**Product**
An electric cargo drone that takes off and lands vertically and flies on a fixed wing in between. It takes medicines and samples to clinics that roads reach slowly.

**Why now**
- We are a start-up. The first drones must be in clinics' hands this season, and we expect changes after the first flights.
- 50 drones a year. A mid-priced product.

**Flight**
- Payload 3 kg, including a carton of 200 x 100 x 100 mm.
- Delivery 15 km away and return on one charge.
- Hover with full payload: 0.27 h (16 min) at 1,700 W, with a fifth of the charge left.
- Our chargers suit 12-cell lithium packs, 44.4 V.

**Size and handling**
- 12 kg ready to fly without payload, so that two people lift it easily.
- Stands within a 3 m square pad with its rotors turning.
- Comes apart with hand tools for a van with a 2.4 m floor.
- At least 100 mm clear of the ground under the body, for grass and stones.

**At the clinic**
- Untrained staff take the cargo without tools and without opening the aircraft's electrical bays.
- No motor may start while they do so, whatever the flight computer does.

**Environment**
- Strong sun, which heats the outside 30 K above its temperature at assembly.
- Light rain; the cargo stays dry.

**Maker**
- A short-run workshop for plastics and light metal.
- It lays up no fibre laminates, and the volume doesn't pay for hardened moulds.

# The design

**What the brief asks of the airframe**

I size for 16.8 kg at take-off, 165 N: my piece-by-piece estimate of 13.8 kg plus 3 kg of cargo. The 12 kg asked for is already in doubt, so the loads use the heavier figure. The cases are:

- hover, 41 N a rotor;
- full lift throttle, 84 N a rotor;
- cruise at 20 m/s, and 30 m/s in a dive;
- a 3 g landing.

**Lifting and cruising**

1. **Separate drives for lift and cruise.** Four fixed rotors lift, and one nose propeller pulls. Tilting rotors would save the nose motor and its propeller, about 0.34 kg, but each tilt joint could lose the aircraft if it stuck. A tail-sitter would tip the cargo on its end.

2. **Rotors of 737 mm.** Ideal hover power is about 1,030 W (four discs of 0.427 m², 41 N each), so 1,700 W needs 60% overall efficiency. Rotors of 560 mm would need about 2,250 W and end the hover after 12 min.

3. **Direct-drive motors.** Hover takes about 1.4 N m of the 1.6 N m rated. At the 2.6 N m limit I expect 75 to 84 N a rotor, 1.8 to 2 times the weight in all. No reducer is needed. Each bell turns on two 8 x 16 mm ball bearings and is held by a clip.

4. **Front motors lean 2° forward and 2° inboard.** Changing every rotor's thrust by 1 N gives 0.14 N m of yaw by torque. The lean adds 0.09 N m in the same sense.

5. **A short, broad wing.** A span of 2.0 m and a mean chord of 0.46 m give 0.92 m². At a lift coefficient of 1.2 it stalls near 16 m/s. A 3 m wing would cruise better but fill the pad.

6. **Rotor places.** The front discs pass about 30 mm from the nose propeller's tips. Seen from above, the rear discs pass about 20 mm from the wing's trailing edge and 14 mm from the fins. That keeps the aircraft short.

**Carrying 84 N on a long arm**

7. **One aluminium tube per boom.** It is a 50 x 40 x 0.8 mm section. Its worst place is the plug's opening in the top, between the two wing bolts: 52 N m / 1,170 mm³ = 44 MPa at full lift throttle. A round tube would be as strong, but the flat top seats the wing's pylon and the controllers' covers. A bonded channel seats each rear motor and closes the section under its well.

8. **Carbon tubes across the fuselage.** At full lift throttle each boom pulls up with 168 N, 433 mm outside the fuselage's side frame. On the 21.8/18 mm main joiner alone that is 73 N m / 544 mm³ = 134 MPa. A 3 g landing governs: 247 N a boom gives 197 MPa, which the tube's maker must confirm. The joiner slides in a 24/22 mm spar, so the wings come off.

9. **Skins that may grow.** Formed ABS skins 0.8 mm thick sit on ABS ribs, about 50 mm apart between root and boom, where the skins resist twist. A wing 775 mm long grows about 2 mm in 30 K, and carbon hardly grows. Each spar is therefore bonded at the root rib only and slides in the others. Bonding it everywhere would load the joints in every sunny hour.

10. **Rigid legs.** These are 35 x 0.8 mm aluminium tubes. Half the weight sideways on one foot gives 82 N x 321 mm / 718 mm³ = 37 MPa. Sprung legs would soften landings but add mass and joints.

**Getting the cargo out**

11. **A pod that slides off aft.** A belly door would make staff reach under the aircraft. Instead, the pod's tongues run in two grooved aluminium rails. A sprung bolt drops 4.5 mm into the pod's carrier. With 3.5 kg pulling at 1 g, 34 N on 8 x 4.5 mm is about 1 MPa.

12. **A servo that only lifts the bolt.** It needs 6.7 N x 21 mm = 0.14 N m, and is rated at 0.4. A Hall switch tells the autopilot whether the bolt is down; if it isn't, the autopilot won't arm.

13. **A motor cut outside the autopilot.** Transistors in the motors' return conduct only with the key on and a latch circuit set by the pilot's command. The cut is given before the pod is freed. If a command alone freed the pod, autopilot or pilot could skip that. So the contact that feeds the transistors' gates moves over when the key is turned off, and only there does it switch on the latch's servo. The servo can draw 2.1 A, so a transistor carries that and not the key's 1 A contact. The clinic's staff have to turn the key, which sits between the rotors, so the pilot must give the cut and call them in first.

**Control surfaces and nose drive**

14. **One servo type, 1:1 linkages.** With a hinge-moment coefficient of 0.3, full throw at 20 m/s takes about 0.4 N m on the elevator and slightly less on an aileron, which is the servo's rating. At 30 m/s it would take 0.9 and 0.8 N m against 1.1 N m at stall, so above 20 m/s the autopilot reduces the throw with the square of the speed, to 4/9 at 30 m/s. That keeps the moment at 0.4 N m.

15. **Nose motor.** Its rated 1.0 N m at 6,500 rpm is 680 W. At 70% propeller efficiency that gives 24 N at 20 m/s, so the aircraft needs a lift-to-drag ratio of about 7.

**Making fifty a year**

- *Wide skins and the pod's shells:* vacuum-formed ABS on cheap tools that can be recut. They need draft and a parting line.
- *Nacelles, tips, fairings, ailerons, hatch frames:* sintered nylon, with no tools. Long strips and fairings are split to suit the printer.
- *Flat ribs:* laser-cut ABS.
- *Bulkheads, floor, side frames:* laser-cut 3 mm plywood, slotted so that they locate each other.
- *Booms, legs, rails, plates:* sawn, milled or laser-cut aluminium.
- *Bought:* carbon tubes, motors, propellers, controllers, servos, battery, avionics, plugs.

**Power and wiring**

The 13 Ah pack can give 195 A. All five controllers at their limits take 138 A. Each wing's leads run through a conduit from a plug at the root to another at the boom. The elevator's lead runs inside the port boom.

**Assembly and service**

1. Build the latch and the inner frame, and lay them in the lower shell with the nose drive. Fit the rails, then close the fuselage.
2. Build the wings on their spars with the joiners in place, so that the tubes share one pitch.
3. Fit out the booms and join them by the tailplane.
4. Glue the joiners and root fairings to the fuselage. Slide on the wings, tighten their thumb bolts, and bolt the booms underneath.
5. Fit the battery, hatches, propellers and pod.

The battery lifts out once a thumb screw, its power plug, its thermistor's lead and two straps are undone. An aileron comes out once its pushrod, the wing tip and the pinned hinge tube are off.

**Check against the brief**

- 3 kg and carton: room met. The mouth is 114 mm wide inside its ledge and 229 mm long between the magnet pads. Strength to be tested.
- 0.27 h at 1,700 W: likely missed, to be tested. 577 Wh x 0.8 / 1,700 W = 0.27 h if the 60% efficiency holds; with the parachute's weight it takes more than 60%. But 1.4 N m at about 2,900 rpm is 425 W a rotor, 1,700 W in all before the motors' losses, so it needs a more efficient propeller or a larger pack.
- 15 km and return: to be tested. After 4 min of hover at 1,700 W, 349 Wh remain for 30 km, enough at a lift-to-drag ratio of about 7.
- 44.4 V chargers: met, 12 cells.
- 12 kg: missed, about 13.8 kg estimated. Formed plastic and metal weigh more than laminate. No cheap change saves 1.8 kg, and the parachute comes on top: will you accept the extra weight?
- 3 m pad: met, 2.01 x 2.37 m.
- Van: met; the longest piece, a boom, is 2.11 m.
- Ground clearance: met, 138 mm.
- Cargo without tools: met. Motor cut: to be tested. One contact feeds either the motors' gates or the latch's, never both; with the key on, the pod must stay held whatever is commanded. A transistor that fails shorted would leave the motors live with the key off; a circuit that detects this and then keeps the pod held isn't in the model yet.
- Sun and rain: to be tested. The fuselage is vented, and its gaskets only shed rain.
- 50 a year without hardened moulds or laminating: met.
- Price: not costed.
- This season: not shown. The parachute and the tests need dates first.

**Weak spots**

- The wing skins may ripple above about 2 g, short of the 3 g landing. Their buckling load must be worked out, and ribs added if it's too low.
- The legs absorb little energy. I still have to find the sink speed that keeps a landing within 3 g; if pilots can't hold it, the legs need springs.
- Yaw in hover is modest, and the wing's twist takes some of it back. What is left has to be compared with a side wind's moment, and the front motors leaned further if it falls short.
- The rotor gaps are small. A touching blade would break and fly, so they must be measured at full throttle before anyone stands near, and widened if they close.
- The aircraft can't hover on three rotors. A failed one drops 16.8 kg, so it needs a self-firing parachute and, below its opening height, ground kept clear of people. Both have to be sized; the parachute adds weight.

The model that follows has neither the parachute nor the circuit that detects a shorted transistor. Both, and the measured rotor gaps, must be settled before any drone goes to a clinic.

design.py (build123d, millimetres) builds the pieces and their assembly, and ends with product, the parts list, where each made piece names the folder of its shop programs. Its other words: bodies: what moves as one, the first standing still; joins: how the copies of a body hold; joints: a tree, each at 0 in the pose drawn; stops: copies that meet at the end of a range; loops: pins that close a linkage; followers: pushed along until they touch; springs: their two ends; cables: drawn only; order: each copy with the way it comes from, and how far; show: about six seconds of the product at work; carries: the load of its use; yearly: how many are made in a year; spec: the ratings, loads, sizes and flows of such a product; drives: what moves each axis; tools: tool points with their payload; balances: it walks, flies, swims or balances. Part 1 of 4:

FILE: design.py
import functools
import math
from bisect import bisect
from itertools import accumulate

from build123d import *

# Lift-and-cruise cargo drone. The nose points to -y and port is +x; y = 0 lies between the lift rotors.

SIDES = (1, -1)  # port, starboard
SEAM = 0.095  # each rim of a formed shell stops this short of its parting
BOND = 0.15  # bond line between a skin and what lies against it
SLIP = 0.18  # a side, round a printed spigot
PLY = 3
ROOT_RIB, STOUT_RIB, THIN_RIB = 3, 2, 1  # ribs and the tail's web are of the skins' ABS, so that they grow with them in the sun
DRAIN = 3  # at the low points of wings, tailplane and pod
NYLON = 1.4  # wall of the printed housings
THIN = 0.9  # wall of the printed flying surfaces
DRAFT = 0.035  # lean of the formed sides
CUTTER_R = 2.5  # corners of routed openings

# ---- Fuselage: y, half width, bottom, top, fullness below and above the parting (2 is an ellipse)
AXIS_Z = 385  # thrust line and parting
FUSELAGE = [(-442, 31, 354, 416, 2, 2), (-430, 48, 342, 425, 2.3, 2.1), (-410, 67, 330, 436, 2.7, 2.3), (-380, 88, 322, 449, 3.2, 2.5),
            (-340, 105, 318, 463, 3.7, 2.7), (-290, 114, 316, 476, 4.1, 3), (-200, 117, 316, 490, 4.4, 3.3), (-110, 117, 316, 495, 4.5, 3.4),
            (50, 116, 316, 495, 4.5, 3.4), (130, 113, 316, 488, 4.5, 3.3), (220, 103, 318, 467, 4.2, 3), (320, 80, 334, 436, 3.2, 2.6),
            (390, 46, 358, 412, 2.4, 2.2), (420, 20, 372, 398, 2, 2)]
BELLY_Z, CROWN_Z = FUSELAGE[7][2:4]
SHELL = 1.1
SEAM_STRIP, SEAM_STRIP_Y = (16, 0.5), (-404, 360)  # laps the parting on the inside
# Panels: side, half width, front, rear, y of the screw, depth of the rim under it
PANELS = {"battery": (1, 69, -378, -48, -61, 14),
          "avionics": (1, 62, 22, 262, 35, 12),
          "belly": (-1, 65, -368, -235, -248, 8)}
PANEL_GAP, LEDGE, FRAME = 0.7, 8, 1.5
FOAM, GASKET, GASKET_W = 2, 1.3, 3  # a hatch's gasket: free, squeezed and wide
RIM_IN, TOE = 7.5, (30, 5, 2.2)  # the rim lies so far inside its hatch's edge
BULKHEAD_Y = (-188, -22, 147)
FLOOR_Z, FLOOR_HALF, FLOOR_Y = 345, 92, (-386, 300)
SIDE_FRAME_TOP, SIDE_FRAME_TABS, SIDE_FRAME_FRONT = 436, (-290, -105, 15, 110), -322
JOINER_LOBE_Z = 452  # top of the side frames over the main joiner
FIREWALL_Y, FIREWALL, NOSE_FRAME = -412, (78, 58, 2.5), 8
CABLE_BUSH = 10  # the hole for it
FIREWALL_SCREWS, FIREWALL_VENTS = (64, 44), (CABLE_BUSH, 20)  # the vents' diameter and radius
BATTERY, BATTERY_Y, BATTERY_HANDLE = (110, 140, 92), -294, (84, 20, 18)
STRAP_Y, STRAP = (-328, -260), (20, 1.5)
STOP, STOP_PLAY, STOP_HOLES = (84, 14, 22), 2, [(x, 8.5) for x in (-30, 30)]  # one stop at each end of the pack
POWER_BOARD, POWER_Y, POWER_HOLES = (140, 130), -104, (128, 96)
CARRIER_BOARD, CARRIER_Y, CARRIER_HOLES = (100, 76), 205, (90, 66)
PCB, BOARD_LIFT = 2, 8
AUTOPILOT, AUTOPILOT_SCREWS, AUTOPILOT_SOCKET = (38, 38, 22), 30, (24, 5, 5)  # a Cube module on its 80-pin Hirose DF17 connector
AUTOPILOT_SPACER = (5, 2.7, 3)  # keeps the module's base off the board's pads and tracks
BATTERY_SOCKET, POWER_SOCKETS = (0, -55), {"port": (52, -9), "starboard": (-52, -9), "nose": (0, -9)}  # on the power board
POWER_HEADERS = {"carrier": (0, 59), "switch": (-34, 59), "thermistor": (34, 59)}
HEADERS = {"supply": (-20, -31), "nose": (7, -31), "receiver": (19, -31), "latch": (32, -31), "port": (43, 0), "starboard": (-43, 0),
           "radio": (-28, 30), "satellite": (-1, 30), "rangefinder": (28, 30), "bolt": (14.8, 30)}  # on the carrier board
NOSE_LEADS_AT, RANGER_AT = (76, -205), (40, 264)  # holes in the floor
XT90, QS8 = ((21, 10, 12), 11, 4.6), ((30, 15, 16), 15, 7)  # power sockets: size, pitch of the pins, and their holes
GPS_AT, RADIO_AT, RECEIVER_AT = (0, 274), (-58, 45), (58, 45)
NOSE_ESC_PLATE, NOSE_ESC_SPACERS, NOSE_ESC_DROP = (154, 44, 1.5), 144, 15  # under the floor, in the air from the nose
SWITCH_Y = -2

# ---- Cargo pod: z, half width, front, rear, y of the widest place, fullness ahead of it and behind
POD_Z, DECK_Z, POD_WALL = 290, 307.5, 1.1
POD_TUB = [(POD_Z, 121, -300, 215, -110, 3, 2.8), (260, 120, -293, 184, -110, 3, 2.9), (220, 118, -272, 124, -108, 3, 3.2),
           (183, 113, -236, 54, -102, 3.2, 3.8), (156, 101, -194, 0, -96, 3.4, 4.2), (144, 82, -160, -28, -92, 3.4, 4.2),
           (138, 52, -128, -52, -90, 3.2, 3.6)]
POD_DECK = [(POD_Z, 121, -300, 215, -110, 3, 2.8), (298, 119, -298, 213, -110, 3, 2.8), (304, 114, -293, 208, -110, 3, 2.8),
            (DECK_Z, 104, -283, 198, -110, 3, 2.8)]
POD_MOUTH, POD_MOUTH_Y, POD_DRAIN_Y = (122, 268), -72, -90
LID_T, LID_LEDGE, LID_GASKET, LID_RIB, LID_SEAT = 1, 4, 1.4, (1.2, 7), 1  # the squeezed gasket, the ribs' wall and depth, and the height at which the magnets meet
LID_MAGNET, LID_MAGNETS, LID_GRIP = (6, 3), (100, 246), (34, 22, 8)
RAIL, RAIL_X, RAIL_Y, RAIL_Z = (15, 250, 7), 75, -75, 308  # section, inner face, middle, underside
GROOVE, GROOVE_Z = (4, 3), 2  # depth and height, and its floor above the rail's underside
RAIL_BOLTS, RAIL_BOLT_IN, RAIL_SINK = 190, 8.5, (4.5, 9)  # the hole and its countersink
CARRIER_SCREWS = [(x, y) for x in (-68, 68) for y in (-180, 12)]
CARRIER_PLAY = (0.5, 0.3)  # to each side, and above and below
CARRIER_T = RAIL_Z + GROOVE_Z + GROOVE[1] - CARRIER_PLAY[1] - DECK_Z
FORMER_Y, FORMER_Z = (-212, 65), 286  # front faces, and the lower edge in the middle
POD_STRIP, POD_STRIP_Z = 1.2, (280, 297)  # the strips that lap the pod's parting: wall, lower and upper edge

# ---- Pod latch: a sprung bolt in a body on the port rail; its servo only lifts it. Heights count from the bolt's tip
BOLT, BOLT_XY, BOLT_RAMP = (8, 18, 26.5), (68, 40), 20  # the ramp faces aft, to the pod as it comes in
BOLT_BITE, BOLT_PLAY, BOLT_LIFT, BOLT_SLIDE = 4.5, 1, 6, 0.3  # into the carrier, round it in its pocket, to the stop, and in its guide
BOLT_PIN, BOLT_PIN_AT = (3, 16), (-5, 22.5)
BOLT_MAGNET, BOLT_MAGNET_Z, BOLT_SENSOR = (4, 2), 18, (6, 12)
SPRING_BORE, SPRING_Y = (5.5, 13), 3
BOLT_SPRING, SPRING_FREE, SPRING_COILS = (5, 0.5, 20.5), 28, 12  # outside, wire and fitted length: 3.7 N shut and 6.7 N lifted
LATCH_FOOT, LATCH_FOOT_AT, LATCH_SCREWS, LATCH_SINK = (29, 52), (75.5, 26), (5, 44), (3.4, 6.8)
LATCH_SERVO, LATCH_DIP, LATCH_THROW = (58.2, 56, 329), 8.5, 15  # the arm points forward, and dips so many degrees when shut

# ---- Wing, in its own frame: z = 0 is the chord plane, in which the skins part
INCIDENCE, WING_Z = 4.5, 406
WING = [(150, -218, 340), (525, -125, 330), (925, -86, 292)]  # x, leading edge, trailing edge
ROOT_X, TIP_X = WING[0][0], WING[-1][0]
# Section: place along the chord and the heights above and below it, in per cent
WING_FOIL = ((0, 0, 0), (1, 1.9, 1.4), (4, 4, 2.5), (9, 6, 3.1), (16, 7.6, 3.3), (25, 8.7, 3.1), (36, 9, 2.6), (49, 8.3, 1.8),
             (64, 6.6, 1), (81, 3.9, 0.5), (100, 0.26, 0.3))
SKIN = 0.8
NOSE_FLAT = 0.3  # along a nose strip's front: room for the skins' trimmed rims and a bead of glue
WING_LAP, WING_LAP_X = 0.018, ((151, 524.9), (525.1, 904))  # strips behind the nose's seam: share of the chord, and their ends
# Upturned tip: x, rise, cant, leading edge, trailing edge, share of the wing's thickness
TIP = [(TIP_X + BOND, 0, 0, -86, 292, 1), (942, 2, 14, -86, 291, 1), (959, 10, 33, -84, 286, 1), (973, 27, 52, -77, 275, 1.05),
       (985, 53, 66, -62, 250, 1.1), (993, 81, 72, -43, 212, 1.1), (999, 105, 74, -24, 168, 0.9), (1001, 112, 74, -14, 150, 0.45)]
FAIRING = [(66, 8), (96, 7), (118, 4), (134, 1.2), (ROOT_X - 0.3, 0)]  # x, and how far the root stands out of the wing's section
FAIRING_SPLIT = 112  # two lengths for the printer
SPAR, SPAR_AT = (24, 22), (0, 11)  # outside and bore; y and z
REAR_SPAR, REAR_SPAR_AT = (16, 14), (130, 12)
JOINER, REAR_JOINER = (21.8, 18, 700), (13.8, 12, 460)  # ground to slide in the spars
SPAR_LENGTH, REAR_SPAR_LENGTH = 770, 412  # each has 3 or more to slide at its outer end
WING_BOLT_AT, CONDUIT_AT = (34, 14), (76, 14)
CONDUIT, CONDUIT_X = (16, 14), (190, 494)
CONNECTOR = (40, 14)
LEADS_AT, AIRSPEED_AT = (45, 14), (75, 14)  # leads in the outer wing, and the pressure sensor
RIB_X, SKIN_RIB_X = (151, 249, 394, 492, 556, 670, 800), (201, 298, 346, 443, 612, 856)
AILERON = [(600, 186), (895, 170)]  # ends of the hinge line
AILERON_GAP, SHROUD, COVE, SERVO_X = 1.5, 7.5, 17, 152  # shroud and web ahead of the hinge; servo along the hinge
HINGE_TUBE, BUSH = (8, 7), (10, 7, 15, 1)  # bush: outside, length, flange, flange thickness
AILERON_TUBE, AILERON_TUBE_START = 318, -7.8  # its outer end stands out of the bush, to be gripped once the wing's tip is off
HINGE_LOCK, HINGE_LOCK_Z, HINGE_LOCK_HOLE = 283, 10, 2.3  # the screw that pins the tube: along the hinge, its seat, and the tube's hole
EDGE_DRAIN_X, SPAR_DRAIN_X, PYLON_DRAIN = (175, 370, 580, 906), (641, 735, 828, 877), (17.5, 130)  # at the trailing edge, the aileron spar and in the pylon
BOLT_CAP = (12, 16, 13.4)  # the hole over a boom's bolt, and the head and lip of its plug
BUSH_SEAT = 2.1  # beyond each end of the aileron, which leaves 0.5 of end play there
TIP_WALL, TIP_SCREW_AT = 1.0, (TIP_X - 6, 39)  # the screw is on the wing's crest
PITOT_AT = (996, -66, 70)
PITOT_SHANK, PITOT_BOSS, PITOT_DUCT = (8, 12), (12, 26), (-8, 20, 0)  # the duct leads both hoses from the boss into the tip
LIGHT_AT, LIGHT_CANT = {1: (991, -42, 58), -1: (986, 0, 50)}, 66  # the port light stands beside the pitot tube

# ---- Servo linkage, in a frame on the hinge: a parallelogram on the upper side
LINK, ARM, ARM_T, ROD_D, ROD_X, ROD_R, ROD_END = 95, 24, 2.5, 2.5, 4.3, 3, -4.5
HORN_HOLE = 2.6
SERVO, SERVO_AT, SERVO_LUGS = (35, 30, 10), (-21.5, -7.5), 38
COVER, COVER_AT, COVER_Z, COVER_SCREWS = (64, 54), (-17, -103), 12.3, (56, 46)  # the bay, and the top of its posts
COVER_LAP, COVER_T, COVER_SEATS = 6.2, 1, (15.2, 17.3)  # the cover laps the skin on a gasket; seats of its front and rear screws
HOOD, HOOD_X = [(-131, 10), (-108, 29.4), (-82, 29.4), (-70, 27.5), (-70, 10)], (-6.6, 7.4)  # over the arm: its side view, and its flanks

# ---- Booms; heights count from the underside
BOOM_X, BOOM_Z = 525, 335
BOOM_W, BOOM_H, BOOM_R, BOOM_WALL = 50, 40, 10, 0.8
ROTOR_Y = (-728, 718)
LEG_Y, LEG_D, LEG_WALL, SOCKET_H = (-275, 560), 35, 0.8, 14
SOCKET = [(0, 21, 78, 32), (-3, 19.5, 44, 25), (-7, 18.2, 26, 20), (-SOCKET_H, LEG_D / 2, LEG_D / 2, LEG_D / 2)]  # z, half width, ahead, behind
SADDLE, SADDLE_WALL = (80, 45, 16), 1.2  # a leg's saddle: ahead, behind, and up the boom's flanks
# Nacelles and tail cone: y (in the nacelles from the motor's axis), width, underside, top, corner radius, x
CHIN = [(-102, 12, 22, 32, 4, 0), (-97, 25, 18, 36, 7, 0), (-83, 43, 13, 40, 9, 0), (-60, 67, 6.5, 42, 10, 0), (-36, 84, 0, 43, 10, 0)]
FRONT_NACELLE = [CHIN[-1], (-8, 90, 0, 44, 10, 0), (22, 85, 0, 43, 10, 0), (52, 66, 0, 41, 10, 0), (78, 51, 0, 40, 10, 0), (90, 50, 0, 40, 10, 0)]
SLEEVE = 1.4  # the rear nacelle stands so far off the tube that runs through it
REAR_NACELLE = [(y, wide + 2 * SLEEVE, -SLEEVE, high + SLEEVE, BOOM_R + SLEEVE, 0)
                for y, wide, high in ((-88, 50, 40), (-75, 51, 40), (-48, 65, 40), (-20, 83, 42), (0, 87, 43), (20, 83, 42), (48, 65, 40), (75, 51, 40), (88, 50, 40))]
TAIL_CONE = [(985.1, 50, 0, 40, 10, 0), (1005, 49.5, 0, 40, 10, -1.5), (1075, 47, 2, 40, 10, -11), (1160, 42, 5, 40, 10, -17),
             (1230, 35, 9, 40, 9, -21), (1262, 26, 13, 37, 7, -24), (1276, 12, 18, 30, 4, -26)]
CONE_WALL = 1.1
TUBE_Y = (ROTOR_Y[0] + FRONT_NACELLE[-1][0] + 0.1, TAIL_CONE[0][0] - 0.1)
SPIGOT, CONE_SPIGOT = 35, 25
COLLAR_D, WELL_D, COLLAR_Z = 81, 75, 47
SEAT, SEAT_Z, SEAT_SCREWS, SEAT_SINK = (50, 3), 21, 42, (3.4, 6.8)
MOTOR_Z, VENT, RECESS = SEAT_Z + SEAT[1], 3.4, (58, 0.4)  # the recess lies round the holes under each nacelle
BRIDGE, BRIDGE_T = (BOOM_W - 2 * (BOOM_WALL + BOND), 140, MOTOR_Z - BOOM_R), 2  # the rear motor's seat
WELL_Z, PHASE_Y, MOTOR_SCREW_WAY = MOTOR_Z - 0.5, 28.5, 7.6  # the well's floor in the tube, and the leads' way up to the windings
MOTOR_CIRCLE = 30
# The front motors lean forward and inboard, so that their thrust yaws the aircraft the same way as their torque. A newton of difference in thrust gives
# 0.14 N m by torque and 0.09 by the lean
MOTOR_LEAN = (2, 2)
PYLON_Y, PYLON_W, PYLON_DRAFT = (-110, 266), 50, 8  # on the wing's chord plane
PYLON_R = (5, 4)  # at the boom and at the wing
BOOM_BOLT_Y, BOOM_CABLE_Y = (-45, 190), 77
BOOM_SLEEVE, BOOM_WASHER, BOOM_NUT = (10, 5.3, 20), (15, 5.3, 1), (28, 12, 8)
BOOM_BOLT_Z = BOOM_Z + BOOM_H + BOOM_SLEEVE[2]
FEET = {**dict.fromkeys(BOOM_BOLT_Y, (28, 20)), BOOM_CABLE_Y: (CONNECTOR[1] + 4, CONNECTOR[0] + 4)}  # they pass the pylon's skin
BOOM_BLOCK = (20, 10.5)  # the block's length and the height of its beam
ESC, ESC_Y, ESC_HOLES = (25, 70, 13), (-520, 440), [(0, -28), (0, 28)]
ESC_OPENING, ESC_COVER, ESC_SCREWS, ESC_PAD = (26, 90), (30, 116, 1.5), 104, (20, 11, 5.5)  # in the boom's top
BOOM_OPENINGS = {"front controller": (ESC_Y[0], ESC_OPENING), "plug": (BOOM_CABLE_Y, FEET[BOOM_CABLE_Y]), "rear controller": (ESC_Y[1], ESC_OPENING)}
OPENING_R = 4

# ---- Tail, in its own frame: z = 0 is the chord plane
TAIL_Z = 355
TAIL = [(0, 1008, 1255, 218), (485, 1078, 1255, 171)]  # x, leading edge, trailing edge, the chord to which the heights are scaled
TAIL_FOIL = tuple((s, h, h) for s, h in ((0, 0), (1, 1.7), (4, 3.2), (9, 4.5), (16, 5.5), (25, 5.9), (36, 5.9), (49, 5.3), (64, 4.3), (81, 2.5), (100, 0.55)))
TAIL_SKIN, ELEVATOR_SKIN = 1.0, 0.75
TAIL_LAP, TAIL_LAP_X, ELEVATOR_LAP, ELEVATOR_LAP_X = 0.04, (68, 446), 136, (-379, -235, -78, 78, 235, 379)  # strips behind the noses' seams
ELEVATOR_Y, ELEVATOR_HALF, ELEVATOR_R, ELEVATOR_EDGE = 1178, 455, 8.1, 1
TAIL_HALF, TAIL_SHROUD, TAIL_COVE = 456.4, 5.5, 10
TAIL_SPAR, TAIL_SPAR_Y, TAIL_BOLT_Y, TAIL_CABLE_Y = (12, 10, 1010), 1128, 1150, 1106
TAIL_RIB_X, ELEVATOR_RIB_X = (165, 310), (-454, -305, -156, 0, 156, 305, 454)
TAIL_DRAIN_X = (-385, -238, -110, -17, 110, 238, 385)  # one in each bay
TAIL_BLEND = [(TAIL_HALF + BOND, 0, 0), (466, 0, 0), (474, 0.6, 2), (481, 1.8, 6), (TAIL[1][0] - 0.05, 3.2, 11)]  # into the boom: x, and its growth all round and forward
HANGER, HANGER_EYE, HANGER_NOTCH = (4, 30, 6), 12, (7, 4)  # the elevator's inner hinges; the notch ends so far ahead of the axis
HANGER_X = TAIL_RIB_X[0] - HANGER[0] / 2 - 0.1
TAIL_PLUG = (8, 12)
TAIL_PEG, TAIL_PEG_SLOT, TAIL_PEG_Y = (5.7, 8), (8, 6), 1215  # sets the tailplane's incidence, in a slot along the chord
FIN = [(0, 1100, 1245), (75, 1126, 1243), (145, 1150, 1240), (165, 1161, 1235), (171, 1174, 1226)]  # z, leading edge, trailing edge
FIN_X, FIN_TENON, FIN_TENON_Y = 509, (8, 40, 10), 1180

# ---- Motors and propellers
LIFT_MOTOR, NOSE_MOTOR = (70, 34), (50, 43)  # diameter and height
HUB, PROP_CIRCLE, CLAMP = (32, 12), 20, (29, 2)
NOSE_HUB, SPINNER, NOSE_WASHER = (26, 12), (18, 23), 1.6
LIFT_PROP, NOSE_PROP = (737, 241), (457, 254)  # diameter and pitch: 29 x 9.5, 18 x 10
# Blades: radius, leading and trailing edge from the blade's axis, thickness, twist
LIFT_BLADE = ((10, 10, -10, 9, 0), (44, 12, -17, 8, 9), (82, 12, -36, 6, 16), (118, 12, -45, 5, 17), (166, 11, -44, 4.4, 14),
              (220, 9, -38, 3.6, 11), (276, 8, -28, 2.8, 9), (324, 6, -17, 2, 7), (356, 5, -7, 1.5, 6), (368.5, 3, -2, 1.1, 6))
NOSE_BLADE = ((8, 8, -8, 9, 0), (28, 9, -9, 8, 18), (50, 12, -13, 6, 32), (74, 16, -17, 5, 28), (103, 18, -19, 4, 21),
              (137, 17, -18, 3.2, 16), (171, 14, -15, 2.4, 13), (201, 10, -11, 1.8, 11), (221, 6, -7, 1.3, 10), (228.5, 2, -3, 1, 10))
# Lift rotors: name, side, y, angle of the blades from +x, hand (1 turns anticlockwise seen from above)
ROTORS = [("front port", 1, ROTOR_Y[0], 60, 1), ("front starboard", -1, ROTOR_Y[0], 119, -1),
          ("rear port", 1, ROTOR_Y[1], 53, -1), ("rear starboard", -1, ROTOR_Y[1], 123, 1)]
NOSE_PROP_ANGLE = -30

UP = (Align.CENTER, Align.CENTER, Align.MIN)
DOWN = (Align.CENTER, Align.CENTER, Align.MAX)
CUT, KEEP = Mode.SUBTRACT, Mode.INTERSECT


# ======== Outer shapes

def eased(rows, count):
    """Rows at even steps on curves that pass through the given ones and never overshoot them."""
    steps = [math.hypot(b[0] - a[0], max(abs(v - u) for u, v in zip(a[1:4], b[1:4]))) for a, b in zip(rows, rows[1:])]
    rates = [[(v - u) / h for u, v in zip(a, b)] for a, b, h in zip(rows, rows[1:], steps)]
    slopes = [rates[0], *([2 * p * q / (p + q) if p * q > 0 else 0 for p, q in zip(a, b)] for a, b in zip(rates, rates[1:])), rates[-1]]
    out = []
    for i in range(count):
        s, k = i * sum(steps) / (count - 1), 0
        while k < len(steps) - 1 and s > steps[k]:
            s, k = s - steps[k], k + 1
        t, h = s / steps[k], steps[k]
        out.append([(1 + 2 * t) * (1 - t) ** 2 * a + t * (1 - t) ** 2 * h * p + t * t * (3 - 2 * t) * b + t * t * (t - 1) * h * q
                    for a, b, p, q in zip(rows[k], rows[k + 1], slopes[k], slopes[k + 1])])
    return out


def with_slopes(rows):
    """Each row with the rate at which its sizes change along the first column."""
    pairs = [(rows[max(k - 1, 0)], rows[min(k + 1, len(rows) - 1)]) for k in range(len(rows))]
    return [(row, [(v - u) / (b[0] - a[0]) for u, v in zip(a, b)]) for row, (a, b) in zip(rows, pairs)]


def row_at(rows, place):
    """The row at a place along the first column, in a straight line between its neighbours."""
    k = min(max(bisect([row[0] for row in rows], place) - 1, 0), len(rows) - 2)
    a, b = rows[k], rows[k + 1]
    return [u + (v - u) * (place - a[0]) / (b[0] - a[0]) for u, v in zip(a, b)]


def arch(centre, half, reach, power, lean=0.0):
    """Half a superellipse from +x to -x that bulges by the vector reach; its sides lean in for draft."""
    centre, reach = Vector(centre), Vector(reach)
    turns = [k * math.pi / 200 for k in range(201)]
    rise = [math.sin(t) ** (2 / power) if 0 < k < 200 else 0 for k, t in enumerate(turns)]
    fine = [((half - lean * r) * math.copysign(abs(math.cos(t)) ** (2 / power), math.cos(t)), r * reach.length) for t, r in zip(turns, rise)]
    run = [0, *accumulate(math.dist(a, b) for a, b in zip(fine, fine[1:]))]
    spots = [row_at([(s, *p) for s, p in zip(run, fine)], run[-1] * k / 16) for k in range(17)]
    points = [centre + Vector(x, 0, 0) + reach.normalized() * r for _, x, r in spots]
    ways = [(Vector(-lean, 0, 0) + reach * way).normalized() * (run[-1] / 16) for way in (1, -1)]
    return Edge.make_spline(points, ways, parameters=list(range(17)), scale=False)


def hull_wire(row, slopes, side, inset):
    """A section of the fuselage: the half above (side 1) or below (-1) the parting, or the whole (0)."""
    y, half, flare = row[0], row[1], math.hypot(1, slopes[1])
    edges = []
    for way in (side,) if side else SIDES:
        i = 2 + (way > 0)
        high = row[i] - way * inset * math.hypot(1, slopes[i]) - AXIS_Z
        edges.append(arch((0, y, AXIS_Z), half - inset * flare, (0, 0, high), row[i + 2], DRAFT * flare * abs(high)))
    return Wire(edges + [Edge.make_line(edges[0] @ 1, edges[0] @ 0)] * abs(side))


HULL_ROWS = with_slopes(eased(FUSELAGE, 40))


@functools.cache
def hull(side, inset=0.0):
    return Solid.make_loft([hull_wire(row, slopes, side, inset) for row, slopes in HULL_ROWS])


def hull_row(y):
    """Sizes and slopes of the fuselage at y."""
    return row_at(eased(FUSELAGE, 400), y), row_at([(row[0], *slopes[1:]) for row, slopes in HULL_ROWS], y)


def seam_half(row, slopes, z, inset):
    """The fuselage's half width at z above and below the parting, whichever is less, at a depth under its skin."""
    flare, halves = math.hypot(1, slopes[1]), []
    for i in (2, 3):
        share = abs(z) / (abs(row[i] - AXIS_Z) - inset * math.hypot(1, slopes[i]))
        halves.append((row[1] - (inset + DRAFT * abs(z)) * flare) * (1 - share ** row[i + 2]) ** (1 / row[i + 2]))
    return min(halves)


def hull_layer(side, outer, inner, outline):
    """What lies between two depths under the fuselage's skin, inside an outline seen from above."""
    prism = Solid.extrude(outline.face().moved(Location((0, 0, AXIS_Z + side))), (0, 0, side * 200))
    with BuildPart() as layer:
        add(hull(side, outer))
        add(prism, mode=KEEP)
        add(hull(side, inner), mode=CUT)
    return layer.part


def pod_wires(side, inset):
    """Plan outlines of the pod's deck (side 1) or tub (-1), from the parting on."""
    rows, wires = with_slopes(eased(POD_DECK if side > 0 else POD_TUB, 8 if side > 0 else 24)), []
    for k, ((z, half, front, rear, widest, ahead, behind), slopes) in enumerate(rows):
        lift = inset * (1 if k == len(rows) - 1 else abs(slopes[1]) / math.hypot(1, slopes[1]) if k else 0)
        d_half, d_front, d_rear = (inset * math.hypot(1, s) - lift * abs(s) for s in slopes[1:4])
        centre = (0, widest, z - side * lift)
        wires.append(Wire([arch(centre, half - d_half, (0, front + d_front - widest, 0), ahead), arch(centre, half - d_half, (0, rear - d_rear - widest, 0), behind)]))
    return wires


@functools.cache
def pod_body(side, inset=0.0):
    return Solid.make_loft(pod_wires(side, inset))


@functools.cache
def foil_curve(foil, side):
    """One side of a section of chord 1, whose parameter is the root of the place along the chord."""
    i = 1 if side > 0 else 2
    ways = [Vector(0, foil[1][i] / 10), Vector(2, 2.1 * (foil[-1][i] - foil[-2][i]) / (foil[-1][0] - foil[-2][0]))]
    return Edge.make_spline([Vector(row[0], row[i]) / 100 for row in foil], ways, parameters=[math.sqrt(row[0] / 100) for row in foil], scale=False).geom_adaptor()


def foil_point(foil, front, back, deep, side, share, inset=0.0):
    """(y, z) on one side of a section at a share of its chord, set in by inset. Its heights are those of a chord of deep."""
    at, ahead, behind = (foil_curve(foil, side).Value(min(max(math.sqrt(share) + d, 0), 1)) for d in (0, 1e-6, -1e-6))
    way = Vector((ahead.X() - behind.X()) * (back - front), (ahead.Y() - behind.Y()) * deep).normalized()
    return Vector(front + at.X() * (back - front) + way.Y * inset, side * (at.Y() * deep - way.X * inset) if share else 0)


def foil_wire(plane, foil, front, back, deep, inset=0.0, last=1.0, side=0):
    """A section up to a share of its chord, on a plane whose x runs aft: the whole, or the half on one side of the chord."""
    above, below = ([foil_point(foil, front, back, deep, way, last * (k / 16) ** 2, inset) for k in range(17)] for way in SIDES)
    points = above[::-1] + below[1:] if not side else above if side > 0 else below
    line = Edge.make_spline(points, parameters=list(range(len(points))))
    corners = [points[-1], *[Vector(points[-1].X, 0)] * abs(side), points[0]]
    return plane * Wire([line, *(Edge.make_line(a, b) for a, b in zip(corners, corners[1:]))])


def wing_station(x):
    _, front, back = row_at(WING, x)
    return WING_FOIL, front, back, back - front


def tail_station(x):
    return TAIL_FOIL, *row_at(TAIL, abs(x))[1:]


def blend_wire(x, grow, ahead, inset=0.0, last=1.0):
    """A section of the tailplane where it swells into the boom."""
    foil, front, back, deep = tail_station(x)
    return foil_wire(Plane.YZ.offset(x), foil, front - ahead, back, deep, inset - grow, last)


def heights(station, y, inset=0.0):
    """Underside and top of a section at y."""
    return [foil_point(*station, way, (y - station[1]) / (station[2] - station[1]), inset).Y for way in (-1, 1)]


def panel(station, xs, inset=0.0, last=1.0, side=0):
    """A straight-tapered piece of wing or tailplane through the sections at xs."""
    wires = [foil_wire(Plane.YZ.offset(x), *station(x), inset, last, side) for x in xs]
    bays = [Solid.make_loft(pair, ruled=True) for pair in zip(wires, wires[1:])]
    return bays[0].fuse(*bays[1:]) if bays[1:] else bays[0]


def nose_strip(station, xs, inset, lap):
    """Bonded inside both skins, it laps their seam at the leading edge and keeps their rims in line."""
    with BuildPart() as strip:
        add(panel(station, xs, inset, lap))
        beyond = (xs[0] - 0.05, *xs[1:-1], xs[-1] + 0.05)
        add(panel(station, beyond, inset + THIN, 2 * lap).moved(Location((0, NOSE_FLAT, 0))), mode=CUT)
        with BuildSketch():
            Polygon(*((x, station(x)[1] + inset + NOSE_FLAT) for x in beyond), *((x, station(x)[2]) for x in beyond[::-1]), align=None)
        extrude(amount=30, both=True, mode=KEEP)
    return strip.part


def straight(station, x0, x1, inset=0.0, last=1.0):
    """One section drawn out from x0 to x1 without taper."""
    return Solid.extrude(Face(foil_wire(Plane.YZ.offset(x0), *station, inset, last)), (x1 - x0, 0, 0))


def tip_body(rows, inset=0.0, last=1.0):
    planes = [(Plane((x, 0, z), (0, 1, 0), (math.cos(math.radians(cant)), 0, math.sin(math.radians(cant)))), front, back, thick)
              for x, z, cant, front, back, thick in eased(TIP, 14)[rows]]
    insets = [inset] * (len(planes) - 1) + [1.5 * inset]  # more where the top rounds off
    return Solid.make_loft([foil_wire(plane, WING_FOIL, front, back, (back - front) * thick, wall, last) for (plane, front, back, thick), wall in zip(planes, insets)])


def boom_wire(y, wide, low, high, radius, x=0.0):
    outline = Wire.make_rect(wide, high - low, Plane((x, y, (low + high) / 2), (1, 0, 0), (0, 1, 0)))
    return outline.fillet_2d(radius, outline.vertices())


def boom_body(rows, count, inset=0.0):
    """A body through round-cornered sections."""
    wires = []
    for (y, wide, low, high, radius, x), slopes in with_slopes(eased(rows, count)):
        flank, floor, roof = (inset * math.hypot(1, s) for s in (slopes[1] / 2, *slopes[2:4]))
        wires.append(boom_wire(y, wide - 2 * flank, low + floor, high - roof, radius - flank, x))
    return Solid.make_loft(wires)


def boom_bar(y0, y1, inset=0.0):
    """The boom's section, set in by inset, from y0 to y1."""
    return Solid.extrude(Face(boom_wire(y0, BOOM_W - 2 * inset, inset, BOOM_H - inset, BOOM_R - inset)), (0, y1 - y0, 0))


@functools.cache
def blade(rows, hand):
    """One twisted blade along +x; hand 1 turns anticlockwise about z."""
    wires = []
    for radius, front, back, thick, twist in eased(rows, 16):
        chord = (front - back) / math.cos(math.radians(twist))
        plane = Plane((radius, hand * (front + back) / 2, (front + back) / 2 * math.tan(math.radians(twist)) / 2), (0, 1, 0), (1, 0, 0))
        faces = [Edge.make_spline([Vector(hand * u * chord / 2, v * thick) for u, v in zip((1, 0.4, -0.4, -1), rise)], parameters=[0, 1, 2, 3])
                 for rise in ((0, 0.6, 0.5, 0), (0, -0.4, -0.25, 0))]
        wires.append(plane * Wire(faces).rotate(Axis.Z, hand * twist))
    return Solid.make_loft(wires)


def block(x, y, z):
    """A box between two values on each axis."""
    return Solid.make_box(*(abs(b - a) for a, b in (x, y, z)), Plane((min(x), min(y), min(z))))


def rod(d, start, end):
    way = Vector(end) - Vector(start)
    return Solid.make_cylinder(d / 2, way.length, Plane(start, z_dir=way))


def bored(d, start, way, depth):
    """What a drill takes out."""
    return rod(d, start, Vector(start) + Vector(way) * depth)


def spanwise(d, at, x0, x1):
    """A cylinder along x through the point (y, z)."""
    return rod(d, (x0, *at), (x1, *at))


def handed(part, side):
    return part if side > 0 else mirror(part, Plane.YZ)


def other_side(place, side):
    """The frame that lies as a mirror image on that side; its x still points to port."""
    plane = Plane(place)
    flip = lambda v: Vector(v.X * side, v.Y, v.Z)
    return Location(Plane(flip(plane.origin), flip(plane.x_dir) * side, flip(plane.z_dir)))


def grid(pitches, centre=(0, 0)):
    return [(centre[0] + i * pitches[0] / 2, centre[1] + j * pitches[1] / 2) for i in SIDES for j in SIDES]


# ======== Frames

WING_AT = Location((0, 0, WING_Z), (-INCIDENCE, 0, 0))
TAIL_AT = Location((0, 0, TAIL_Z))
NOSE_AT = Location((0, FIREWALL_Y, AXIS_Z), (90, 0, 0))  # z points forward from the firewall
HINGE_ENDS = [Vector(x, y, sum(heights(wing_station(x), y)) / 2) for x, y in AILERON]
HINGE_LENGTH = (HINGE_ENDS[1] - HINGE_ENDS[0]).length
HINGE_WAY = (HINGE_ENDS[1] - HINGE_ENDS[0]).normalized()
HINGE_AT = Location(Plane(HINGE_ENDS[0], HINGE_WAY, HINGE_WAY.cross(Vector(0, 1, 0))))  # in the port wing; x runs along the hinge
AILERON_LINK_AT = HINGE_AT * Location((SERVO_X, 0, 0), (-6.5, 0, 0))  # tilted so that the cover lies flush with the skin
ELEVATOR_LINK_AT = Location((0, ELEVATOR_Y, 0))
BOLT_AT = Location((*BOLT_XY, DECK_Z + CARRIER_T - BOLT_BITE))
SPRING_Z = BOLT[2] - SPRING_BORE[1]
RAIL_TOP = RAIL_Z + RAIL[2]
LATCH_AT = Location(LATCH_SERVO)
LATCH_LUGS = [(SERVO_AT[0], SERVO_AT[1] + way * SERVO_LUGS / 2) for way in SIDES]
LATCH_SCREW_AT = [(RAIL_X + RAIL_BOLT_IN, y) for y in LATCH_SCREWS]
LEAN = Location((0, 0, 0), (MOTOR_LEAN[0], -MOTOR_LEAN[1], 0))  # of the front port motor, about the middle of its nacelle's sole
STOPS = [Location((0, BATTERY_Y + way * (BATTERY[1] / 2 + STOP_PLAY), FLOOR_Z + PLY), 90 - way * 90) for way in SIDES]
STOP_SCREWS = [tuple((stop * Location(spot)).position)[:2] for stop in STOPS for spot in STOP_HOLES]
NOSE_ESC_POSTS = [(side * NOSE_ESC_SPACERS / 2, BATTERY_Y) for side in SIDES]
MOTOR_SCREWS = grid([MOTOR_CIRCLE / math.sqrt(2)] * 2)
PROP_SCREWS = grid([PROP_CIRCLE / math.sqrt(2)] * 2)
RAIL_BOLT_AT = grid((2 * (RAIL_X + RAIL_BOLT_IN), RAIL_BOLTS), (0, RAIL_Y))
CREST_Z = heights(wing_station(TIP_SCREW_AT[0]), TIP_SCREW_AT[1])[1]
PITOT_KNEE = Vector(PITOT_AT) + Vector(0, PITOT_BOSS[1], 0)
FLOOR_TOP = FLOOR_Z + PLY
BOARD_Z = FLOOR_TOP + BOARD_LIFT


def in_wing(y, z):
    """(y, z) in the aircraft of a point of the wing's section."""
    return tuple((WING_AT * Location((0, y, z))).position)[1:]


def hinge_y(x):
    return row_at(AILERON, x)[1]


def skin_at(side, y):
    """A frame on the fuselage's middle line whose z points outward."""
    row, slopes = hull_row(y)
    i = 2 + (side > 0)
    return Location(Plane((0, y, row[i]), (1, 0, 0), Vector(0, -slopes[i], 1) * side))


# ======== Fuselage

def panel_outline(name, grow=0.0):
    _, half, front, rear, *_ = PANELS[name]
    with BuildSketch() as outline:
        with Locations((0, (front + rear) / 2)):
            RectangleRounded(2 * (half + grow), rear - front + 2 * grow, CUTTER_R + max(grow, 0))
    return outline.sketch


def latch_outline(grow=0.0):
    with BuildSketch() as outline:
        with Locations(LATCH_FOOT_AT):
            RectangleRounded(LATCH_FOOT[0] + 2 * grow, LATCH_FOOT[1] + 2 * grow, CUTTER_R + grow)
    return outline.sketch


def shell_routing(side):
    """Routed openings of a fuselage shell, seen from above."""
    panels = {name: panel_outline(name, PANEL_GAP) for name in PANELS if PANELS[name][0] == side}
    return panels if side > 0 else {**panels, "latch": latch_outline(PANEL_GAP)}


def shell_holes(side):
    """Drilled holes of a fuselage shell: diameter, start outside it, and the way in."""
    if side < 0:
        spots = [*((9, *p) for p in RAIL_BOLT_AT[1:]), (20, *RANGER_AT)]  # the first rail spacer stands in the latch's opening
        return [(d, (x, y, BELLY_Z - 2), (0, 0, 1), 22) for d, x, y in spots]
    across = [(23, SPAR_AT), (15, REAR_SPAR_AT), (10, WING_BOLT_AT), (25, CONDUIT_AT)]
    return [(12.2, (0, SWITCH_Y, CROWN_Z + 2), (0, 0, -1), 8), *((d, (s * 120, *in_wing(*at)), (-s, 0, 0), 22) for s in SIDES for d, at in across)]


def fuselage_shell(side):
    with BuildPart() as shell:
        add(hull(side))
        add(hull(side, SHELL), mode=CUT)
        add(block((-200, 200), (-500, 500), (AXIS_Z - SEAM, AXIS_Z + SEAM)), mode=CUT)
        for outline in shell_routing(side).values():
            extrude(Plane.XY.offset(AXIS_Z) * outline, amount=side * 200, mode=CUT)
        for hole in shell_holes(side):
            add(bored(*hole), mode=CUT)
    return shell.part


def make_upper_shell():
    return fuselage_shell(1)


def make_lower_shell():
    return fuselage_shell(-1)


def make_seam_strip():
    """As it lies along the port side, about the parting; the upper shell is set down over it."""
    wide, thick = SEAM_STRIP
    wires = []
    for row, slopes in (hull_row(SEAM_STRIP_Y[0] + (SEAM_STRIP_Y[1] - SEAM_STRIP_Y[0]) * k / 32) for k in range(33)):
        outer, inner = ([(seam_half(row, slopes, z, inset), row[0], z) for z in (-wide / 2, 0, wide / 2)] for inset in (SHELL + BOND, SHELL + BOND + thick))
        wires.append(Wire.make_polygon(outer + inner[::-1]))
    return Solid.make_loft(wires)


def panel_screw_at(name):
    side, *_, screw_y, _ = PANELS[name]
    return Location((0, screw_y, CROWN_Z if side > 0 else BELLY_Z), (0 if side > 0 else 180, 0, 0))


def hatch(name):
    side, half, front, rear, *_ = PANELS[name]
    with BuildSketch() as outline:
        with Locations((0, (front + rear) / 2)):
            Rectangle(2 * half - 1, rear - front - 1)
    with BuildPart() as lid:
        add(hull_layer(side, 0.0, SHELL, outline.sketch))
        with Locations(panel_screw_at(name)):
            Cylinder(4.5 / 2, 10, mode=CUT)
    return lid.part


def make_battery_hatch():
    return hatch("battery")


def make_avionics_hatch():
    return hatch("avionics")


def make_belly_panel():
    return hatch("belly")


def hatch_frame(name):
    """A flange bonded under the skin, a ledge for the gasket, and a boss for the screw's insert."""
    side, deep = PANELS[name][0], SHELL + GASKET + FRAME
    screw = panel_screw_at(name)
    with BuildSketch() as ring:
        add(panel_outline(name, LEDGE))
        add(panel_outline(name, 2 - LEDGE), mode=CUT)
    with BuildPart() as frame:
        add(hull_layer(side, SHELL + BOND, deep, ring.sketch))
        add(hull_layer(side, 0.0, SHELL + GASKET, panel_outline(name, PANEL_GAP + 0.3)), mode=CUT)
        with Locations(screw):
            with Locations((0, 0, -SHELL - 0.05)):
                Cylinder(5.5, 10, align=DOWN)
                Cylinder(5 / 2, 6, align=DOWN, mode=CUT)
            with Locations((0, side * hooked_end(name)[1] * 8, -SHELL - GASKET - 0.4)):
                Box(9, 9, 5, align=DOWN)
            Cylinder(4.4 / 2, 30, mode=CUT)
    return frame.part


def make_battery_hatch_frame():
    return hatch_frame("battery")


def make_avionics_hatch_frame():
    return hatch_frame("avionics")


def make_belly_frame():
    return hatch_frame("belly")


def gasket(name):
    with BuildSketch() as ring:
        add(panel_outline(name, -1.8))
        add(panel_outline(name, -1.8 - GASKET_W), mode=CUT)
    return hull_layer(PANELS[name][0], SHELL + GASKET - FOAM, SHELL + GASKET, ring.sketch)


def hooked_end(name):
    """The y of a hatch's edge opposite its screw, and the way from there to the screw."""
    _, _, front, rear, screw_y, _ = PANELS[name]
    return (front, 1) if screw_y > (front + rear) / 2 else (rear, -1)


def under_skin(side, depth, high, outline):
    """What hangs from a depth under the fuselage's skin, inside an outline seen from above."""
    with BuildPart() as layer:
        extrude(Plane.XY.offset(AXIS_Z + side) * outline, amount=side * 200)
        add(hull(side, depth), mode=KEEP)
        add(hull(side, depth).moved(Location((0, 0, -side * high))), mode=CUT)
    return layer.part


def hatch_rim(name):
    """Bonded under a hatch, it keeps the hatch down on its gasket; its toe hooks under the frame's ledge."""
    side, half, _, _, screw_y, deep = PANELS[name]
    edge, inward = hooked_end(name)
    y0, y1 = edge + inward * RIM_IN, screw_y - inward * 12
    with BuildSketch() as ring:
        with Locations((0, (y0 + y1) / 2)):
            RectangleRounded(2 * (half - RIM_IN), abs(y1 - y0), 8)
            RectangleRounded(2 * (half - RIM_IN - NYLON), abs(y1 - y0) - 2 * NYLON, 8 - NYLON, mode=CUT)
    with BuildSketch() as toe:
        with Locations((0, y0 - inward * (TOE[1] - 0.7) / 2)):
            Rectangle(TOE[0], TOE[1] + 0.7)
    with BuildPart() as rim:
        add(under_skin(side, SHELL + BOND, deep, ring.sketch))
        add(under_skin(side, SHELL + GASKET + FRAME + 0.08, TOE[2], toe.sketch))
    return rim.part


def make_battery_hatch_rim():
    return hatch_rim("battery")


def make_avionics_hatch_rim():
    return hatch_rim("avionics")


def make_belly_rim():
    return hatch_rim("belly")


def bulkhead(y, closed):
    """Flat, with y up; the floor and the side frames pass through its window, and its sides pass the seam strips."""
    row, slopes = min(hull_row(y), hull_row(y + PLY), key=lambda r: r[0][1] + r[0][3])
    outline = Plane.XZ.offset(-row[0]).to_local_coords(hull_wire(row, slopes, 0, SHELL + BOND))
    with BuildPart() as plate:
        with BuildSketch():
            add(Face(outline))
            Rectangle(2 * seam_half(row, slopes, SEAM_STRIP[0] / 2, SHELL + 2 * BOND + SEAM_STRIP[1]), 2 * CROWN_Z + 2, mode=KEEP)
            with Locations((0, FLOOR_Z)):
                Rectangle(2 * FLOOR_HALF + 0.2, SIDE_FRAME_TOP + 0.2 - FLOOR_Z, align=(Align.CENTER, Align.MIN), mode=CUT)
            with Locations((0, SIDE_FRAME_TOP)):
                SlotOverall(140, 68, mode=CUT) if closed else Rectangle(300, 100, align=(Align.CENTER, Align.MIN), mode=CUT)
            with Locations(*[(x, (FLOOR_Z + BELLY_Z) / 2 + 1) for x in (-45, 0, 45)]):
                SlotOverall(34, 14, mode=CUT)
        extrude(amount=PLY)
    return plate.part


def make_front_bulkhead():
    return bulkhead(BULKHEAD_Y[0], False)


def make_main_bulkhead():
    return bulkhead(BULKHEAD_Y[1], True)


def make_rear_bulkhead():
    return bulkhead(BULKHEAD_Y[2], False)

def make_floor():
    front, rear = FLOOR_Y
    edge = [(62, front), (FLOOR_HALF, SIDE_FRAME_FRONT), (FLOOR_HALF, 170), (50, rear)]
    with BuildPart() as floor:
        with BuildSketch():
            Polygon(*edge, *[(-x, y) for x, y in edge[::-1]], align=None)
            with Locations(*[(s * FLOOR_HALF, y) for s in SIDES for y in SIDE_FRAME_TABS]):
                Rectangle(2 * PLY + 0.2, 20.2, mode=CUT)
            with Locations(*[(s * (BATTERY[0] / 2 + 1.5), y) for s in SIDES for y in STRAP_Y]):
                Rectangle(4, STRAP[0] + 2, mode=CUT)
            with Locations(*RAIL_BOLT_AT):
                Circle(4.5 / 2, mode=CUT)
            with Locations(*grid(POWER_HOLES, (0, POWER_Y)), *grid(CARRIER_HOLES, (0, CARRIER_Y)), *STOP_SCREWS, *NOSE_ESC_POSTS):
                Circle(3.4 / 2, mode=CUT)
            with Locations((0, LATCH_SERVO[1] + 26)):  # over the latch's servo
                RectangleRounded(86, 112, 6, mode=CUT)
            with Locations((0, front)):  # way for the nose motor's leads
                RectangleRounded(20, 12, 3, mode=CUT)
            with Locations((0, POWER_Y), (0, CARRIER_Y), (0, -14)):
                RectangleRounded(70, 48, 10, mode=CUT)
            with Locations((0, BATTERY_Y)):
                with GridLocations(52, 48, 2, 3):
                    SlotOverall(40, 26, mode=CUT)
            with Locations(NOSE_LEADS_AT):
                Circle(8, mode=CUT)
            with Locations(RANGER_AT):
                Circle(9.5, mode=CUT)
        extrude(amount=PLY)
    return floor.part


def make_side_frame():
    """Flat, with x aft and y up; it takes both joiners and the wing bolt, and runs forward as a beam for the battery and the pod's rails."""
    front, lobe, rear = BULKHEAD_Y[1] - 2, BULKHEAD_Y[1] + PLY + 0.1, BULKHEAD_Y[2] + PLY + 2
    with BuildPart() as frame:
        with BuildSketch():
            Polygon((SIDE_FRAME_FRONT, FLOOR_TOP), (rear, FLOOR_TOP), (rear, SIDE_FRAME_TOP), (lobe + 76, SIDE_FRAME_TOP), (lobe + 44, JOINER_LOBE_Z),
                    (lobe, JOINER_LOBE_Z), (lobe, SIDE_FRAME_TOP), (front, SIDE_FRAME_TOP), (front - 36, FLOOR_TOP + 28),
                    (BULKHEAD_Y[0], FLOOR_TOP + 28), (SIDE_FRAME_FRONT, FLOOR_TOP + 12), align=None)
            with Locations(*[(y, FLOOR_TOP) for y in SIDE_FRAME_TABS]):
                Rectangle(20, 2 * PLY)
            for d, at in ((JOINER[0] + 0.2, SPAR_AT), (REAR_JOINER[0] + 0.2, REAR_SPAR_AT), (5.5, WING_BOLT_AT), (26, CONDUIT_AT)):
                with Locations(in_wing(*at)):
                    Circle(d / 2, mode=CUT)
            with Locations(*[(y, FLOOR_TOP + 21) for y in (12, 65, 118)]):
                RectangleRounded(40, 22, 6, mode=CUT)
        extrude(amount=PLY)
    return frame.part


def make_nose_frame():
    """Bonded into the nose; the motor's thrust presses the firewall against it."""
    with BuildPart() as frame:
        add(Solid.make_loft([hull_wire(*hull_row(y), 0, SHELL + BOND + 0.1) for y in (FIREWALL_Y - NOSE_FRAME, FIREWALL_Y)]))
        with BuildSketch(Plane(NOSE_AT)):
            Circle(NOSE_MOTOR[0] / 2 + 2)
            with Locations(*grid(FIREWALL_SCREWS)):
                Circle(2.3 / 2)
            with Locations((-45, 0), (45, 0)):  # cooling air
                SlotOverall(30, 14, rotation=90)
            with Locations((0, -39), (0, 36)):
                SlotOverall(40, 11)
        extrude(amount=NOSE_FRAME, mode=CUT)
    return frame.part


def make_firewall():
    with BuildPart() as plate:
        with BuildSketch():
            RectangleRounded(*FIREWALL[:2], 7)
            Circle(6, mode=CUT)
            with Locations(*MOTOR_SCREWS):
                Circle(4.5 / 2, mode=CUT)
            with Locations(*grid(FIREWALL_SCREWS)):
                Circle(3.2 / 2, mode=CUT)
            with PolarLocations(FIREWALL_VENTS[1], 4):
                Circle(FIREWALL_VENTS[0] / 2, mode=CUT)
        extrude(amount=FIREWALL[2])
    return plate.part


def make_battery_stop():
    """An angle with two gussets; its upright faces the pack."""
    wide, foot, high = STOP
    with BuildPart() as stop:
        Box(wide, foot, 3, align=(Align.CENTER, Align.MIN, Align.MIN))
        Box(wide, 3, high, align=(Align.CENTER, Align.MIN, Align.MIN))
        with BuildSketch(Plane.YZ.offset(21), Plane.YZ.offset(-21)):
            Polygon((3, 3), (foot, 3), (3, high - 2), align=None)
        extrude(amount=1.5, both=True)
        with Locations(*STOP_HOLES):
            Cylinder(3.4 / 2, 3, align=UP, mode=CUT)
    return stop.part


def make_controller_plate():
    """The nose controller stands on it, clear of the floor and the pack, and gives it its heat."""
    with BuildPart() as plate:
        with BuildSketch():
            RectangleRounded(*NOSE_ESC_PLATE[:2], 10)
            with Locations(*[(y, x) for x, y in ESC_HOLES], *[(x, 0) for x, _ in NOSE_ESC_POSTS]):
                Circle(3.4 / 2, mode=CUT)
        extrude(amount=NOSE_ESC_PLATE[2])
    return plate.part


@functools.cache
def root_fairing():
    """The port wing's root, in the wing's frame: a hollow fillet with sleeves for joiners and bolt, cut to the fuselage."""
    rows, face = eased(FAIRING, 7), FAIRING[-1][0]
    wires = lambda inset, last, short: [foil_wire(Plane.YZ.offset(min(x, face - short)), *wing_station(max(x, 100)), inset - grow, last) for x, grow in rows]
    sleeves = ((JOINER[0], SPAR_AT), (REAR_JOINER[0], REAR_SPAR_AT))
    with BuildPart() as fairing:
        add(Solid.make_loft(wires(0, 1, 0)))
        add(Solid.make_loft(wires(1.1, 0.95, 1.2)), mode=CUT)
        for d, at in sleeves:
            add(spanwise(d + 4, at, 90, face))
        add(block((face - 12, face), (CONDUIT_AT[0] - CONNECTOR[0] / 2 - 2, CONDUIT_AT[0] + CONNECTOR[0] / 2 + 2), (CONDUIT_AT[1] - 9, CONDUIT_AT[1] + 9)))
        for d, at in sleeves:
            add(spanwise(d + 0.3, at, 80, face), mode=CUT)
        with Locations(Plane.YZ.offset(face)):
            with Locations(CONDUIT_AT):
                Box(CONNECTOR[0] + 0.2, CONNECTOR[1] + 0.2, 30, mode=CUT)
        add(hull(0, -BOND).moved(WING_AT.inverse()), mode=CUT)
        add(spanwise(9.2, WING_BOLT_AT, FLOOR_HALF, RIB_X[0]))  # the bolt clamps side frame and root rib through this sleeve
        add(spanwise(5.5, WING_BOLT_AT, FLOOR_HALF, RIB_X[0]), mode=CUT)
    return fairing.part


def fairing_half(side, way):
    with BuildPart() as half:
        add(root_fairing())
        add(block((0, 200), (FAIRING_SPLIT + way * 0.05, way * 400), (-60, 100)), mode=KEEP)
    return handed(half.part, side)


def make_port_front_fairing():
    return fairing_half(1, -1)


def make_port_rear_fairing():
    return fairing_half(1, 1)


def make_starboard_front_fairing():
    return fairing_half(-1, -1)


def make_starboard_rear_fairing():
    return fairing_half(-1, 1)


def board(size, holes):
    with BuildPart() as pcb:
        with BuildSketch():
            Rectangle(*size)
            with Locations(*grid(holes)):
                Circle(3.2 / 2, mode=CUT)
        extrude(amount=PCB)
    return pcb.part


def make_power_board():
    with BuildPart() as pcb:
        add(board(POWER_BOARD, POWER_HOLES))
        with Locations(*POWER_SOCKETS.values()):
            with GridLocations(0, XT90[1], 1, 2):
                Cylinder(XT90[2] / 2, PCB, align=UP, mode=CUT)
        with Locations(BATTERY_SOCKET):
            with GridLocations(QS8[1], 0, 2, 1):
                Cylinder(QS8[2] / 2, PCB, align=UP, mode=CUT)
    return pcb.part


def make_carrier_board():
    with BuildPart() as pcb:
        add(board(CARRIER_BOARD, CARRIER_HOLES))
        with GridLocations(AUTOPILOT_SCREWS, AUTOPILOT_SCREWS, 2, 2):
            Cylinder(2.7 / 2, PCB, align=UP, mode=CUT)
    return pcb.part


# ======== Cargo pod

def pod_shell(side):
    with BuildPart() as shell:
        add(pod_body(side))
        add(pod_body(side, POD_WALL), mode=CUT)
        add(block((-200, 200), (-400, 400), (POD_Z - SEAM, POD_Z + SEAM)), mode=CUT)
    return shell.part


def pod_drain():
    """Diameter, start outside the tub, way in, depth."""
    return DRAIN, (0, POD_DRAIN_Y, POD_TUB[-1][0] - 2), (0, 0, 1), 7


def make_pod_tub():
    with BuildPart() as tub:
        add(pod_shell(-1))
        add(bored(*pod_drain()), mode=CUT)
    return tub.part


def pod_mouth(grow=0.0):
    with BuildSketch() as mouth:
        with Locations((0, POD_MOUTH_Y)):
            RectangleRounded(POD_MOUTH[0] + 2 * grow, POD_MOUTH[1] + 2 * grow, 12 + grow)
    return mouth.sketch


def make_pod_deck():
    with BuildPart() as deck:
        add(pod_shell(1))
        with BuildSketch(Plane.XY.offset(DECK_Z)):
            add(pod_mouth())
            with Locations(*CARRIER_SCREWS):
                Circle(3.4 / 2)
        extrude(amount=3, both=True, mode=CUT)
    return deck.part


def pod_strip(way):
    """Bonded inside deck and tub, it laps their parting; two halves for the printer."""
    with BuildPart() as strip:
        for side, edge in zip((-1, 1), POD_STRIP_Z):
            half = block((-200, 200), (POD_TUB[0][4] + 2 + way * 0.1, way * 400), (POD_Z, edge))
            add(pod_body(side, POD_WALL + BOND) & half)
        for side in SIDES:
            add(pod_body(side, POD_WALL + BOND + POD_STRIP), mode=CUT)
    return strip.part


def make_front_pod_strip():
    return pod_strip(-1)


def make_rear_pod_strip():
    return pod_strip(1)


def pod_former(y):
    """Flat, with y up: a beam under the deck that hangs the strip and the pod's walls from the carrier; a fillet of glue fills the wedge at its ends."""
    narrow, top = max(y, y + PLY, key=lambda face: abs(face - POD_TUB[0][4])), DECK_Z - POD_WALL - BOND
    wall = lambda z, inset: max(hit.X for hit, _ in pod_body(1 if z > POD_Z else -1, inset).find_intersection_points(Axis((0, narrow, z), (1, 0, 0))))
    lap = [(wall(z, POD_WALL + BOND + POD_STRIP) - 0.1, z) for z in (POD_STRIP_Z[0], POD_Z - 0.1, POD_Z + 4, POD_STRIP_Z[1] + BOND)]
    roof = [(wall(z + BOND, POD_WALL) - 0.04, z) for z in (301, 303.5, 305.3, top)]
    with BuildPart() as former:
        with BuildSketch():
            with BuildLine():
                Spline(*roof)
                Polyline(roof[-1], (0, top), (0, FORMER_Z), (RAIL_X - 10, FORMER_Z), (lap[0][0] - 10, POD_STRIP_Z[0]), *lap, roof[0])
            make_face()
            mirror(about=Plane.YZ)
        extrude(amount=PLY, dir=(0, 0, 1))
    return former.part


def make_front_former():
    return pod_former(FORMER_Y[0])


def make_rear_former():
    return pod_former(FORMER_Y[1])


LID_LEDGE_Z, LID_MAGNET_AT = CARRIER_T - LID_T - LID_GASKET, grid(LID_MAGNETS, (0, POD_MOUTH_Y))


def make_pod_carrier():
    """A frame round the pod's mouth, on z = 0: tongues for the rails, lugs that stop at their rear ends, a pocket for the bolt, and a ledge and four pads for the lid."""
    front, rear, stop = POD_MOUTH_Y - POD_MOUTH[1] / 2 - 8, POD_MOUTH_Y + POD_MOUTH[1] / 2 + 8, RAIL_Y + RAIL[1] / 2
    low = CARRIER_T - GROOVE[1] + 2 * CARRIER_PLAY[1]
    with BuildPart() as carrier:
        with BuildSketch():
            with Locations((0, (front + rear) / 2)):
                RectangleRounded(2 * (RAIL_X - CARRIER_PLAY[0]), rear - front, 6)
        extrude(amount=CARRIER_T)
        chamfer(carrier.edges().group_by(Axis.Z)[-1], 1.2)  # leads in under the bolt's ramp
        with BuildSketch(Plane.XY.offset(low)):
            reach = RAIL_X + GROOVE[0] - CARRIER_PLAY[0]
            Polygon((reach - 5, front + 8), (reach, front + 18), (reach, stop), (-reach, stop), (-reach, front + 18), (5 - reach, front + 8), align=None)
        extrude(amount=CARRIER_T - low)
        add(block((-RAIL_X - 8, RAIL_X + 8), (stop, stop + 8), (0, CARRIER_T)))
        extrude(Plane.XY.offset(LID_LEDGE_Z) * pod_mouth(), amount=CARRIER_T, mode=CUT)
        with BuildSketch():
            add(pod_mouth(-LID_LEDGE))
            with Locations(BOLT_XY):
                Rectangle(BOLT[0] + 2 * BOLT_PLAY, BOLT[1] + 2 * BOLT_PLAY)
        extrude(amount=CARRIER_T, mode=CUT)
        with BuildSketch(Plane.XY.offset(LID_LEDGE_Z)):
            with Locations(*LID_MAGNET_AT):
                RectangleRounded(17, 17, 5)
            add(pod_mouth(-1), mode=KEEP)
        extrude(amount=LID_SEAT - LID_MAGNET[1] - 1 - LID_LEDGE_Z)
        with Locations(*[(*spot, LID_SEAT) for spot in LID_MAGNET_AT]):
            Cylinder(LID_MAGNET[0] / 2 + 1.8, CARRIER_T, align=UP, mode=CUT)
            Cylinder(LID_MAGNET[0] / 2 + 0.1, LID_MAGNET[1], align=DOWN, mode=CUT)
        with Locations(*CARRIER_SCREWS):
            Cylinder(4 / 2, 4, align=UP, mode=CUT)
            Cylinder(3.2 / 2, CARRIER_T, align=UP, mode=CUT)
    return carrier.part


def make_pod_lid():
    """Flush with the carrier, in its frame. Four pairs of magnets draw it on its gasket; it is lifted by the web between two finger wells."""
    under, (wall, deep), (wide, long, well) = CARRIER_T - LID_T, LID_RIB, LID_GRIP
    across, along = (side - 2 * (LID_LEDGE + 0.6) - wall for side in POD_MOUTH)
    grip_y = POD_MOUTH_Y + along / 2 - 2 * long
    with BuildPart() as lid:
        extrude(Plane.XY.offset(under) * pod_mouth(-0.5), amount=LID_T)
        with BuildSketch(Plane.XY.offset(under)):
            with Locations((0, POD_MOUTH_Y)):
                with GridLocations(across, 0, 2, 1):
                    Rectangle(wall, LID_MAGNETS[1] - 20)
                with GridLocations(0, along, 1, 2):
                    Rectangle(LID_MAGNETS[0] - 20, wall)
                with GridLocations(0, along / 3, 1, 2):
                    Rectangle(across, wall)
        extrude(amount=-deep)
        with BuildSketch(Plane.XY.offset(under)):
            with Locations((0, grip_y)):
                RectangleRounded(wide + 2 * LID_T, long + 2 * LID_T, 4 + LID_T)
        extrude(amount=-well)
        with BuildSketch(Plane.XY.offset(CARRIER_T)):
            with Locations((0, grip_y)):
                RectangleRounded(wide, long, 4)
                Rectangle(2, long, mode=CUT)
        extrude(amount=-well, mode=CUT)
        with Locations(*[(*spot, LID_SEAT) for spot in LID_MAGNET_AT]):
            Cylinder(LID_MAGNET[0] / 2 + 1.3, under - LID_SEAT, align=UP)
            Cylinder(LID_MAGNET[0] / 2 + 0.1, LID_MAGNET[1], align=UP, mode=CUT)
    return lid.part


def lid_gasket():
    with BuildPart() as tape:
        with BuildSketch(Plane.XY.offset(LID_LEDGE_Z)):
            add(pod_mouth(-0.7))
            add(pod_mouth(-0.7 - GASKET_W), mode=CUT)
        extrude(amount=FOAM)
    return tape.part
